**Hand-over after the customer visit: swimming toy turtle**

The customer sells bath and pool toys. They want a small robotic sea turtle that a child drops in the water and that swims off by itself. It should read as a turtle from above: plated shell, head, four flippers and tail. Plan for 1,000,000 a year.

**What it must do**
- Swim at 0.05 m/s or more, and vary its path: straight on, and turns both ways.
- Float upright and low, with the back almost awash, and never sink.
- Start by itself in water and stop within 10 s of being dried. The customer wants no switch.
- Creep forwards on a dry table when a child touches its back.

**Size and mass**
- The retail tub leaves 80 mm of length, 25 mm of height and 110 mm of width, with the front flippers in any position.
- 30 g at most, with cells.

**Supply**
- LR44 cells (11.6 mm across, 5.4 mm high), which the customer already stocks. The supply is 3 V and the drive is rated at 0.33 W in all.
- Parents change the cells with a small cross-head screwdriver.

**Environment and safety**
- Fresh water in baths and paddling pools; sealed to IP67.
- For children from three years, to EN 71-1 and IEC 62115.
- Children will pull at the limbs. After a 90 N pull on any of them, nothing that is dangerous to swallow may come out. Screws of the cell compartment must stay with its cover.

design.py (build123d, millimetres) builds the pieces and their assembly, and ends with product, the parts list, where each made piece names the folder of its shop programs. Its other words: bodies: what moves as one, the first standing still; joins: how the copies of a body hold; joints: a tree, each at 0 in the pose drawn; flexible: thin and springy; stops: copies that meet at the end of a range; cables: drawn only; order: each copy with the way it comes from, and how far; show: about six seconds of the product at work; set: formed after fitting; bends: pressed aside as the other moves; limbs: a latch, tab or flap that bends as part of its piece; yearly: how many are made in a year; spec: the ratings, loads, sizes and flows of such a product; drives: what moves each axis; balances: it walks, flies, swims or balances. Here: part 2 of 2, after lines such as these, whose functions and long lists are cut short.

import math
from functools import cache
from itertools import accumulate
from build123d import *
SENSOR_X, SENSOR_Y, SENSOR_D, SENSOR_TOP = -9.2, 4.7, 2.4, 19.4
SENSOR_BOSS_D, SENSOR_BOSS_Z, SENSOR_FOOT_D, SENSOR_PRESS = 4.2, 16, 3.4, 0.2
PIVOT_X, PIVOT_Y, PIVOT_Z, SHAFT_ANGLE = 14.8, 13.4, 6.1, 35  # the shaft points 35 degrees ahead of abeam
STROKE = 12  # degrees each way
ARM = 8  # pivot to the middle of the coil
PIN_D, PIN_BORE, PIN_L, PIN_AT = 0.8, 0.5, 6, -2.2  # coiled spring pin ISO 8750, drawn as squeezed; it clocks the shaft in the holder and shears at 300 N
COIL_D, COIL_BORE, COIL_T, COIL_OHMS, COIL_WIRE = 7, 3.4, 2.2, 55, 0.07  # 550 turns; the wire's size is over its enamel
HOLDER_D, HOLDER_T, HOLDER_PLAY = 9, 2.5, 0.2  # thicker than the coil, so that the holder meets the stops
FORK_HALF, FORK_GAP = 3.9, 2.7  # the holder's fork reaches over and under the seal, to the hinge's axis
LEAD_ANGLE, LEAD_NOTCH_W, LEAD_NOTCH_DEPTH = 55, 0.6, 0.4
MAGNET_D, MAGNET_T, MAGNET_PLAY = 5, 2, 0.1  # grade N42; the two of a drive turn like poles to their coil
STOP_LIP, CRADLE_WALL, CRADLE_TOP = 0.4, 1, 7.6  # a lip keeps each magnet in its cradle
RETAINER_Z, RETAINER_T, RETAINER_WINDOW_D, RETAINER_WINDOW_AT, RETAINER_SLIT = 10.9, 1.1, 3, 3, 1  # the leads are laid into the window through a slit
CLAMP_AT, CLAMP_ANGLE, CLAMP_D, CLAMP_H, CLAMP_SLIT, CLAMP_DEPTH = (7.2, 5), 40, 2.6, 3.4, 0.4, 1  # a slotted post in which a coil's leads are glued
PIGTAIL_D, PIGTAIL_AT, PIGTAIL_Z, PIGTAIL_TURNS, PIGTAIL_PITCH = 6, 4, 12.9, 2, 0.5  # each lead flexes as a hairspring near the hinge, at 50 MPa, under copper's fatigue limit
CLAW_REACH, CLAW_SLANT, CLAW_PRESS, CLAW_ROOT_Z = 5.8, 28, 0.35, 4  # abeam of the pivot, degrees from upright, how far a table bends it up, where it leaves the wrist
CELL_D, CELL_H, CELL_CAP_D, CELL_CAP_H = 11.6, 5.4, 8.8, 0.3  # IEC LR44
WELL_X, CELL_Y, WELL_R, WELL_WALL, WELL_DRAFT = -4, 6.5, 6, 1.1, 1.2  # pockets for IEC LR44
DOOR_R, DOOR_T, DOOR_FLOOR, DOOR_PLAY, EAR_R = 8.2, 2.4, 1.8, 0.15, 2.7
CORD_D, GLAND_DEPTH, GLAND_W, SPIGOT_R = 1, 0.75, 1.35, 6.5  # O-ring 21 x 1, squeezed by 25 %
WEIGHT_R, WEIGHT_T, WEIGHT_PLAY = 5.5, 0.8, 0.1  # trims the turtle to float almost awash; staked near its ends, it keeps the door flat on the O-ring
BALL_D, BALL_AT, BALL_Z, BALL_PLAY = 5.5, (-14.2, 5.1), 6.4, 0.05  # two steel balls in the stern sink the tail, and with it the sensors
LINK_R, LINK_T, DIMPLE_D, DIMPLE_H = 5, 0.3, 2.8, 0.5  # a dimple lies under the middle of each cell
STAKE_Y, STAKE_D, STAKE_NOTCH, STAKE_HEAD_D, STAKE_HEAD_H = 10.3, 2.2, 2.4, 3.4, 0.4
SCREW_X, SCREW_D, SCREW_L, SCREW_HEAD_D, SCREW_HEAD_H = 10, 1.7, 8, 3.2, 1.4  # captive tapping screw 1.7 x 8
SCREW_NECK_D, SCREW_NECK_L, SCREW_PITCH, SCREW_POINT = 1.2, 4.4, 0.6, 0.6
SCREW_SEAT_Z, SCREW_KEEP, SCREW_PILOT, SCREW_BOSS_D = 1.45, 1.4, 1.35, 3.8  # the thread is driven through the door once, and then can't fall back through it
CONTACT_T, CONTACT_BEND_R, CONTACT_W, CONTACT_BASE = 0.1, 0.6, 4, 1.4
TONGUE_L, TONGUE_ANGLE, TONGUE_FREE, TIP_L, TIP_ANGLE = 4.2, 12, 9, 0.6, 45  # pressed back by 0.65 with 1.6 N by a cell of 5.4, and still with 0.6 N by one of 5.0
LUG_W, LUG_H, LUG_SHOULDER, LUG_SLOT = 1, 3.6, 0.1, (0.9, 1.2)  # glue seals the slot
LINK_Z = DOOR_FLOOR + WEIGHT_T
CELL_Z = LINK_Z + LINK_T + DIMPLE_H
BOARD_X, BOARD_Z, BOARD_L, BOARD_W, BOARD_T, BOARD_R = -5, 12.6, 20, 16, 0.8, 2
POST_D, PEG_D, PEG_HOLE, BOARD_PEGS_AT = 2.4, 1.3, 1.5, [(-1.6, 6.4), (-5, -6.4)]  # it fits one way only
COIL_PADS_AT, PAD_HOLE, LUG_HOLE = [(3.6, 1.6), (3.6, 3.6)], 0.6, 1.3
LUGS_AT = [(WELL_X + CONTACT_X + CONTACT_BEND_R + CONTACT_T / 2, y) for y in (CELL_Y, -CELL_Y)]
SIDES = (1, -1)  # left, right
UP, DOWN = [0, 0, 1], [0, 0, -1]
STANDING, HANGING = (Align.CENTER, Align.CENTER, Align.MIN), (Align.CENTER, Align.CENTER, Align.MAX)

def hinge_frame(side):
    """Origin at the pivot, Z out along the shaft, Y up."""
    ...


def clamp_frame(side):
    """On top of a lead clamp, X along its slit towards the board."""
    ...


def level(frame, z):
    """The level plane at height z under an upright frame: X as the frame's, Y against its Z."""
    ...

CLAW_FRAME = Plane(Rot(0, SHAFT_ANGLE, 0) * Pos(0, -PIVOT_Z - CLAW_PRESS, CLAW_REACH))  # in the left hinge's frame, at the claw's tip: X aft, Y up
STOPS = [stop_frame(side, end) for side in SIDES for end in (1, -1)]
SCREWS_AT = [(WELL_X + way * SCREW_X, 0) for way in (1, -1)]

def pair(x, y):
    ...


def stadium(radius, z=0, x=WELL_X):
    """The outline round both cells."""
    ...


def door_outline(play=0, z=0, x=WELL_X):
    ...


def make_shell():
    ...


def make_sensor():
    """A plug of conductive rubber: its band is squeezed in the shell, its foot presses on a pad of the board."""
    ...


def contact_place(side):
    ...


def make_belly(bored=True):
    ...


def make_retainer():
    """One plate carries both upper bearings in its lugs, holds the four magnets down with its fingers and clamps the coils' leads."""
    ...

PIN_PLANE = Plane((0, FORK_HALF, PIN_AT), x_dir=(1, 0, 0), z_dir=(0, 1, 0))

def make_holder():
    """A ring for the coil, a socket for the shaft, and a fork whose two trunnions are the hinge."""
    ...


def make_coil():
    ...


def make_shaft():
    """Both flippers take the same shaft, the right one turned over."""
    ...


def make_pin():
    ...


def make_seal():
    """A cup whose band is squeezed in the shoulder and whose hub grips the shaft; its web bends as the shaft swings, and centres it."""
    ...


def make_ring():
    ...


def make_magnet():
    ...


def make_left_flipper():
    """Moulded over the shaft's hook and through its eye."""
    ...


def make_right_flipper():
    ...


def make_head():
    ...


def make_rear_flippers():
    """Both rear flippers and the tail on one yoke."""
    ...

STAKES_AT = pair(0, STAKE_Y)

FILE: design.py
def make_door(staked=True):
    """The door with its spigot for the O-ring; two studs are staked over the trim weight and the link."""
    stud_top = LINK_Z + LINK_T
    with BuildPart() as door:
        extrude(door_outline(x=0), amount=DOOR_T)
        chamfer(door.edges().group_by(Axis.Z)[0], 0.2)
        extrude(stadium(SPIGOT_R, DOOR_T, 0), amount=GLAND_DEPTH)
        chamfer(door.edges().group_by(Axis.Z)[-1], 0.15)
        extrude(stadium(WEIGHT_R + WEIGHT_PLAY, DOOR_FLOOR, 0), amount=DOOR_T, mode=Mode.SUBTRACT)
        with Locations(*[Pos(way * SCREW_X, 0, 0) * Rot(180, 0, 0) for way in (1, -1)]):
            CounterBoreHole(SCREW_KEEP / 2, SCREW_HEAD_D / 2 + 0.15, SCREW_SEAT_Z, DOOR_T + 1)
        with BuildSketch(Plane.XY.offset(DOOR_FLOOR)):
            with Locations(*STAKES_AT):
                Circle(STAKE_D / 2)
        extrude(amount=stud_top - DOOR_FLOOR + (0 if staked else STAKE_HEAD_H * (STAKE_HEAD_D / STAKE_D) ** 2))
        if staked:
            with Locations(*[(x, y, stud_top) for x, y in STAKES_AT]):
                Cylinder(STAKE_HEAD_D / 2, STAKE_HEAD_H, align=STANDING)
    return door.part


def notched(radius):
    """The outline of weight and link, with a notch for a stud at each end."""
    with BuildSketch() as outline:
        SlotCenterToCenter(2 * CELL_Y, 2 * radius, rotation=90)
        for way in (1, -1):
            SlotCenterPoint((0, way * (STAKE_Y + radius)), (0, way * STAKE_Y), STAKE_NOTCH, mode=Mode.SUBTRACT)
    return outline.sketch


def make_weight():
    with BuildPart() as weight:
        extrude(notched(WEIGHT_R), amount=WEIGHT_T)
    return weight.part


def make_ball():
    with BuildPart() as ball:
        Sphere(BALL_D / 2)
    return ball.part


def make_link():
    """Joins the two cells in series; each rests on a dimple."""
    with BuildPart() as link:
        extrude(notched(LINK_R), amount=LINK_T)
        for z, mode in ((LINK_T, Mode.ADD), (0, Mode.SUBTRACT)):
            with Locations((0, CELL_Y, z), (0, -CELL_Y, z)):
                Cone(DIMPLE_D / 2 + DIMPLE_H, DIMPLE_D / 2, DIMPLE_H, align=STANDING, mode=mode)
    return link.part


def make_contact():
    """A leaf spring under the well's roof, with a lug that rises through it and is soldered into the board."""
    neutral = CONTACT_BEND_R + CONTACT_T / 2
    with BuildPart() as contact:
        with BuildSketch(Plane.XZ):
            with BuildLine():
                lug = Line((-neutral, CONTACT_T / 2 + neutral + LUG_H), (-neutral, CONTACT_T / 2 + neutral))
                heel = JernArc(lug @ 1, lug % 1, neutral, 90)
                base = PolarLine(heel @ 1, CONTACT_BASE, direction=heel % 1)
                root = JernArc(base @ 1, base % 1, neutral, -TONGUE_ANGLE)
                tongue = PolarLine(root @ 1, TONGUE_L, direction=root % 1)
                toe = JernArc(tongue @ 1, tongue % 1, neutral, TIP_ANGLE)
                PolarLine(toe @ 1, TIP_L, direction=toe % 1)
            trace(line_width=CONTACT_T)
        extrude(amount=CONTACT_W / 2, both=True)
        with Locations(*pair(LUG_SHOULDER, (CONTACT_W + LUG_W) / 2)):
            Box(2, CONTACT_W, 10, align=(Align.MAX, Align.CENTER, Align.CENTER), mode=Mode.SUBTRACT)
    return contact.part


def make_cell():
    """IEC LR44: the can, on z = 0, is plus."""
    with BuildPart() as cell:
        Cylinder(CELL_D / 2, CELL_H - CELL_CAP_H, align=STANDING)
        fillet(cell.edges().filter_by(GeomType.CIRCLE), 0.4)
        Cylinder(CELL_CAP_D / 2, CELL_H, align=STANDING)
    return cell.part


def make_o_ring():
    """Stretched round the door's spigot."""
    radius = SPIGOT_R + CORD_D / 2
    with BuildPart() as ring:
        with BuildSketch(Plane.XZ.offset(-CELL_Y)) as cord:
            with Locations((radius, 0)):
                Circle(CORD_D / 2)
        revolve(axis=Axis((0, CELL_Y, 0), (0, 0, 1)), revolution_arc=180)
        extrude(cord.sketch, amount=2 * CELL_Y)
        add(ring.part.rotate(Axis.Z, 180))
    return ring.part


def make_screw():
    with BuildPart() as screw:
        with BuildSketch(Plane.XZ):
            shank = [(0, -SCREW_L), (0.4, -SCREW_L), (SCREW_D / 2, SCREW_POINT - SCREW_L), (SCREW_D / 2, -SCREW_NECK_L), (SCREW_NECK_D / 2, -SCREW_NECK_L), (SCREW_NECK_D / 2, 0)]
            Polygon(*shank, (SCREW_HEAD_D / 2, 0), (SCREW_HEAD_D / 2, 0.8), (1.1, SCREW_HEAD_H), (0, SCREW_HEAD_H), align=None)
        revolve(axis=Axis.Z)
        with BuildSketch(Plane.XY.offset(SCREW_HEAD_H)):  # cross recess, size 0
            Rectangle(1.8, 0.4)
            Rectangle(0.4, 1.8)
        extrude(amount=-0.8, mode=Mode.SUBTRACT)
    return screw.part


def make_board():
    with BuildPart() as board:
        with BuildSketch():
            with Locations((BOARD_X, 0)):
                RectangleRounded(BOARD_L, BOARD_W, BOARD_R)
            for places, hole in ((BOARD_PEGS_AT, PEG_HOLE), (LUGS_AT, LUG_HOLE), ([at for pad in COIL_PADS_AT for at in pair(*pad)], PAD_HOLE)):
                with Locations(*places):
                    Circle(hole / 2, mode=Mode.SUBTRACT)
        extrude(amount=BOARD_T)
    return board.part


# ---------------------------------------------------------------- wiring
def coil_lead(side, face, pad):
    """An end of the coil's own wire: glued in a groove of the holder, then up through the retainer's window, in a pigtail to the clamp, and on to the board."""
    frame, link = hinge_frame(side), "left flipper" if side > 0 else "right flipper"
    way = frame.y_dir * math.cos(math.radians(LEAD_ANGLE)) + frame.z_dir * math.sin(math.radians(LEAD_ANGLE))
    middle = frame.from_local_coords((face * (HOLDER_T - LEAD_NOTCH_DEPTH - COIL_WIRE) / 2, 0, -ARM))
    groove = [[link, list(middle + way * run), list(way)] for run in (COIL_D / 2, FORK_HALF / math.cos(math.radians(LEAD_ANGLE)))]
    window = frame.from_local_coords((face * 0.5, RETAINER_Z + RETAINER_T - PIVOT_Z, -RETAINER_WINDOW_AT + 0.8))
    centre, pigtail = level(frame.offset(-PIGTAIL_AT), PIGTAIL_Z + face * PIGTAIL_PITCH / 4).origin, []
    for k in range(4 * PIGTAIL_TURNS + 1):
        out = frame.z_dir.rotate(Axis.Z, side * 90 * (k + 1))
        pigtail.append(["body", list(centre + out * PIGTAIL_D / 2 + Vector(0, 0, k * PIGTAIL_PITCH / 4)), list(out.rotate(Axis.Z, side * 90))])
    clamp = clamp_frame(side).offset(-CLAMP_DEPTH * (0.65 + 0.15 * face))
    slit = [["body", list(clamp.origin + clamp.x_dir * along * CLAMP_D / 2), list(clamp.x_dir)] for along in (-1, 1)]
    end = ["body", [pad[0], side * pad[1], BOARD_Z + BOARD_T], DOWN]
    return {"d": COIL_WIRE, "finish": "copper", "through": [*groove, ["body", list(window), UP], *pigtail, *slit, end]}


def holder_steps(number, side):
    """The coil is glued into its holder on the bench; the holder drops on its lower bearing."""
    return [
        {"group": f"holder {number}", "steps": [{"put": [f"Coil holder-{number}"]}, {"put": [f"Coil-{number}"], "from": list(hinge_frame(side).x_dir), "travel": 5}]},
        {"put": [f"@holder {number}"], "from": UP, "travel": 16}]


def flipper_steps(number, side, flipper):
    """Seal and shaft come from outside, while the hull is open and the holder can be seen and held; the pin goes in through the retainer's window."""
    out = list(hinge_frame(side).z_dir)
    return [
        {"group": f"seal {number}", "steps": [{"put": [f"Pivot seal-{number}"]}, {"put": [f"Support ring-{number}"], "from": out, "travel": 4}]},
        {"put": [f"@seal {number}"], "from": out, "travel": 8},
        {"group": f"flipper {number}", "steps": [{"put": [f"Shaft-{number}"]}, {"put": [flipper], "from": out, "travel": 12}]},
        {"put": [f"@flipper {number}"], "from": out, "travel": 12},
        {"put": [f"Cross pin-{number}"], "from": UP, "travel": 12}]


def claw_limb(side, name, flipper):
    """The claw bends aft about its root."""
    hand = lambda p: [side * p.X, p.Y, p.Z]
    rise = CLAW_ROOT_Z + CLAW_PRESS
    root = CLAW_FRAME.from_local_coords((-rise * math.tan(math.radians(CLAW_SLANT)), rise, 0))
    box = [hand(root + Vector(-2, -rise - 1, -3)), hand(root + Vector(4, -0.2, 1.6))]
    return {"name": name, "of": flipper, "box": [list(map(min, *box)), list(map(max, *box))], "at": list(hinge_frame(side).from_local_coords(Vector(hand(root)))), "axis": [0, 1, 0], "range": [0, 10]}


def beat(left, right):
    """One stroke forward and back; 1 is a full stroke."""
    return [{"move": {"left flipper": -way * left * STROKE, "right flipper": way * right * STROKE}, "seconds": 0.3} for way in (1, -1)]


if __name__ == "__main__":
    left, right = (hinge_frame(side).location for side in SIDES)
    holder, coil, shaft, seal, ring, magnet = make_holder(), make_coil(), make_shaft(), make_seal(), make_ring(), make_magnet()
    sensor, contact, cell, screw, pin, ball = make_sensor(), make_contact(), make_cell(), make_screw(), make_pin(), make_ball()
    assembly = Compound(children=[
        Location() * make_belly(),  # Belly-1
        Location() * make_shell(),  # Shell-1
        Location() * make_head(),  # Head-1
        Location() * make_rear_flippers(),  # Rear flippers-1
        left * make_left_flipper(),  # Left flipper-1
        right * make_right_flipper(),  # Right flipper-1
        *[place * shaft for place in (left, right * Rot(0, 0, 180))],  # Shaft
        *[place * PIN_PLANE.offset(-PIN_L).location * pin for place in (left, right)],  # Cross pin
        *[place * holder for place in (left, right)],  # Coil holder
        *[place * coil for place in (left, right)],  # Coil
        *[place * seal for place in (left, right)],  # Pivot seal
        *[place * ring for place in (left, right)],  # Support ring
        *[stop.offset(STOP_LIP + MAGNET_PLAY).location * magnet for stop in STOPS],  # Magnet
        *[Pos(x, y, BALL_Z) * ball for x, y in pair(*BALL_AT)],  # Trim ball
        Location() * make_retainer(),  # Retainer-1
        Pos(0, 0, BOARD_Z) * make_board(),  # Board-1
        *[Pos(x, y, SENSOR_BOSS_Z) * sensor for x, y in pair(SENSOR_X, SENSOR_Y)],  # Sensor plug
        *[contact_place(side) * contact for side in SIDES],  # Cell contact
        Pos(WELL_X, CELL_Y, CELL_Z + CELL_H) * Rot(180, 0, 0) * cell,  # Cell-1
        Pos(WELL_X, -CELL_Y, CELL_Z) * cell,  # Cell-2
        Pos(WELL_X, 0, 0) * make_door(),  # Door-1
        Pos(WELL_X, 0, DOOR_FLOOR) * make_weight(),  # Trim weight-1
        Pos(WELL_X, 0, LINK_Z) * make_link(),  # Cell link-1
        Pos(WELL_X, 0, DOOR_T + GLAND_DEPTH / 2) * make_o_ring(),  # O-ring-1
        *[Pos(x, y, SCREW_SEAT_Z) * Rot(180, 0, 0) * screw for x, y in SCREWS_AT],  # Door screw
    ])

SKIN = "#9ccc3c plastic"
product = {
    "name": "Swimming robotic turtle toy",
    "yearly": 1000000,
    "pieces": {
        "Belly": {"folder": "belly", "material": "ABS", "finish": SKIN},
        "Shell": {"folder": "shell", "material": "ABS", "finish": "#4a7d1e plastic"},
        "Head": {"folder": "head", "material": "TPE", "finish": SKIN},  # 90 Shore A; the flippers are 60 Shore A
        "Rear flippers": {"folder": "rear_flippers", "material": "TPE", "finish": SKIN},
        "Left flipper": {"folder": "left_flipper", "material": "TPE", "finish": SKIN},
        "Right flipper": {"folder": "right_flipper", "material": "TPE", "finish": SKIN},
        "Shaft": {"folder": "shaft", "material": "stainless steel 304", "finish": "stainless steel"},
        "Coil holder": {"folder": "coil_holder", "material": "PA6", "finish": "white plastic"},
        "Pivot seal": {"folder": "pivot_seal", "material": "silicone", "finish": "light grey rubber"},
        "Support ring": {"folder": "support_ring", "material": "ABS", "finish": SKIN},
        "Retainer": {"folder": "retainer", "material": "ABS", "finish": SKIN},
        "Board": {"folder": "board", "material": "FR4", "finish": "green"},
        "Sensor plug": {"folder": "sensor_plug", "material": "silicone", "finish": "black rubber"},  # carbon-filled to conduct
        "Cell contact": {"folder": "cell_contact", "material": "spring steel", "finish": "nickel", "flexible": True},
        "Door": {"folder": "door", "material": "ABS", "finish": SKIN, "set": True},
        "Trim weight": {"folder": "trim_weight", "material": "stainless steel 304", "finish": "stainless steel"},
        "Cell link": {"folder": "cell_link", "material": "brass C260", "finish": "nickel"},
        "Coil": {"bought": "self-bonded air-core actuator coil 7 x 3.4 x 2.2, 55 ohm, 3 V 0.16 W", "material": "copper", "finish": "copper", "grams": 0.25},
        "Cross pin": {"bought": "coiled spring pin ISO 8750 0.8 x 6, stainless", "material": "stainless steel 304", "finish": "stainless steel", "grams": 0.015},
        "Magnet": {"bought": "MAGNET 5x2", "finish": "nickel"},
        "Trim ball": {"bought": "BALL 5.5"},
        "Cell": {"bought": "LR44 alkaline button cell 1.5 V", "finish": "nickel", "grams": 1.95},
        "O-ring": {"bought": "silicone O-ring 21 x 1, 50 Shore A", "material": "silicone", "finish": "light grey rubber", "grams": 0.06},
        "Door screw": {"bought": "captive cross-head tapping screw 1.7 x 8, shank necked to 1.2", "material": "stainless steel 304", "finish": "stainless steel", "grams": 0.16,
                       "threads": [{"male": True, "d": SCREW_D, "pitch": -SCREW_PITCH, "from": [0, 0, -SCREW_NECK_L], "to": [0, 0, -SCREW_L]}]},
    },
    "bodies": {
        "body": ["Belly-1"],
        "left flipper": ["Left flipper-1", "Shaft-1", "Cross pin-1", "Coil holder-1", "Coil-1"],
        "right flipper": ["Right flipper-1", "Shaft-2", "Cross pin-2", "Coil holder-2", "Coil-2"],
    },
    "joins": [
        ["Shell-1", "Belly-1", "weld"],  # ultrasonic; drawn on its unmelted ridge, the shell sinks by 0.3 and then clamps head, yoke and sensor plugs
        ["Retainer-1", "Belly-1", "glue"],
        ["Board-1", "Belly-1", "glue"],
        ["Left flipper-1", "Shaft-1", "overmould"],
        ["Right flipper-1", "Shaft-2", "overmould"],
        ["Rear flippers-1", "Belly-1", "press"],
        ["Door-1", "Cell link-1", "stake"],
        *[[f"{a}-{n}", f"{b}-{n}", how] for n in (1, 2) for a, b, how in (("Shaft", "Coil holder", "press"), ("Cross pin", "Shaft", "press"), ("Coil", "Coil holder", "glue"), ("Support ring", "Pivot seal", "press"))],
        *[[f"{a}-{n}", b, how] for n in (1, 2) for a, b, how in (("Support ring", "Belly-1", "glue"), ("Sensor plug", "Shell-1", "press"), ("Cell contact", "Belly-1", "glue"), ("Cell contact", "Board-1", "solder"), ("Trim ball", "Belly-1", "glue"))],
        *[[f"Magnet-{n}", "Belly-1", "glue"] for n in (1, 2, 3, 4)],
    ],
    # The trunnions stand 9 apart and take roll, pull and push; the seal only seals, and centres the flipper with 0.3 mN m a radian
    "joints": [
        {"name": name, "type": "hinge", "on": "body", "moves": name, "at": list(hinge_frame(side).origin), "axis": UP, "range": [-STROKE, STROKE]}
        for name, side in (("left flipper", 1), ("right flipper", -1))
    ],
    "limbs": [claw_limb(1, "left claw", "Left flipper-1"), claw_limb(-1, "right claw", "Right flipper-1")],
    "bends": [[f"Pivot seal-{n}", f"Shaft-{n}"] for n in (1, 2)],
    "stops": [{"joint": name, "at": end * STROKE, "between": [holder, "Belly-1"]} for name, holder in (("left flipper", "Coil holder-1"), ("right flipper", "Coil holder-2")) for end in (1, -1)],
    "drives": [
        {"joint": "left flipper", "by": ["Magnet-1", "Coil-1"], "rated": 0.0002, "peak": 0.0003, "speed": 450},
        {"joint": "right flipper", "by": ["Magnet-3", "Coil-2"], "rated": 0.0002, "peak": 0.0003, "speed": 450},
    ],
    "balances": True,
    # One rail: 3 V from two LR44 cells in series, through the cell contacts, whose lugs are soldered into J1 and J2; Q1 blocks reversed cells.
    # The cells' own resistance, about 4 ohm each, limits a short and lets the rail sag to 2.3 V at 84 mA with both coils on; the chips work down to 1.8 V.
    # Left coil, 55 mA at most: H-bridge U2, two leads from J3. Right coil, 55 mA at most: H-bridge U3, two leads from J4.
    # Water sensor: the plugs press on pads J5 and J6, which wake controller U1, bought programmed. The turtle floats 15 degrees tail down, both plugs 2.3 under water;
    # they stay under if it is 0.7 g lighter, and it still floats 0.9 g heavier. A wave that bares them doesn't stop it: U1 runs on until they have been dry for 5 s.
    # There is no switch: dry or timed out, U1 puts both bridges to sleep.
    "cables": [coil_lead(side, face * side, pad) for side in SIDES for face, pad in zip((-1, 1), COIL_PADS_AT)],
    "order": [
        {"put": ["Belly-1"]},
        {"put": ["Cell contact-1", "Cell contact-2"], "from": DOWN, "travel": 16},
        {"put": ["Magnet-1", "Magnet-2", "Magnet-3", "Magnet-4", "Trim ball-1", "Trim ball-2"], "from": UP, "travel": 14},
        *holder_steps(1, 1),
        *holder_steps(2, -1),
        {"put": ["Retainer-1"], "from": UP, "travel": 12},
        *flipper_steps(1, 1, "Left flipper-1"),
        *flipper_steps(2, -1, "Right flipper-1"),
        {"put": ["Board-1"], "from": UP, "travel": 6},
        {"put": ["Head-1"], "from": UP, "travel": 14},
        {"put": ["Rear flippers-1"], "from": UP, "travel": 10},
        {"group": "shell", "steps": [{"put": ["Shell-1"]}, {"put": ["Sensor plug-1", "Sensor plug-2"], "from": DOWN, "travel": 10}]},
        {"put": ["@shell"], "from": UP, "travel": 10},
        {"put": ["Cell-1", "Cell-2"], "from": DOWN, "travel": 12},
        {"group": "door", "steps": [
            {"put": ["Door-1"]},
            {"put": ["Trim weight-1"], "from": UP, "travel": 5},
            {"put": ["Cell link-1"], "from": UP, "travel": 5},
            {"put": ["O-ring-1"], "from": UP, "travel": 5}]},
        {"put": ["@door"], "from": DOWN, "travel": 8},
        {"put": ["Door screw-1", "Door screw-2"], "from": DOWN, "travel": 12},
    ],
    "show": [*beat(1, 1) * 3, *beat(1, 0.3) * 2, *beat(0.3, 1) * 2, *beat(1, 1) * 2, {"move": {"left flipper": 0, "right flipper": 0}, "seconds": 0.3}],
    "spec": {
        "size": [71, 85, 20],
        "grams": 25,
        "volts": 3,
        "watts": 0.33,
        "ip": 67,
    },
}
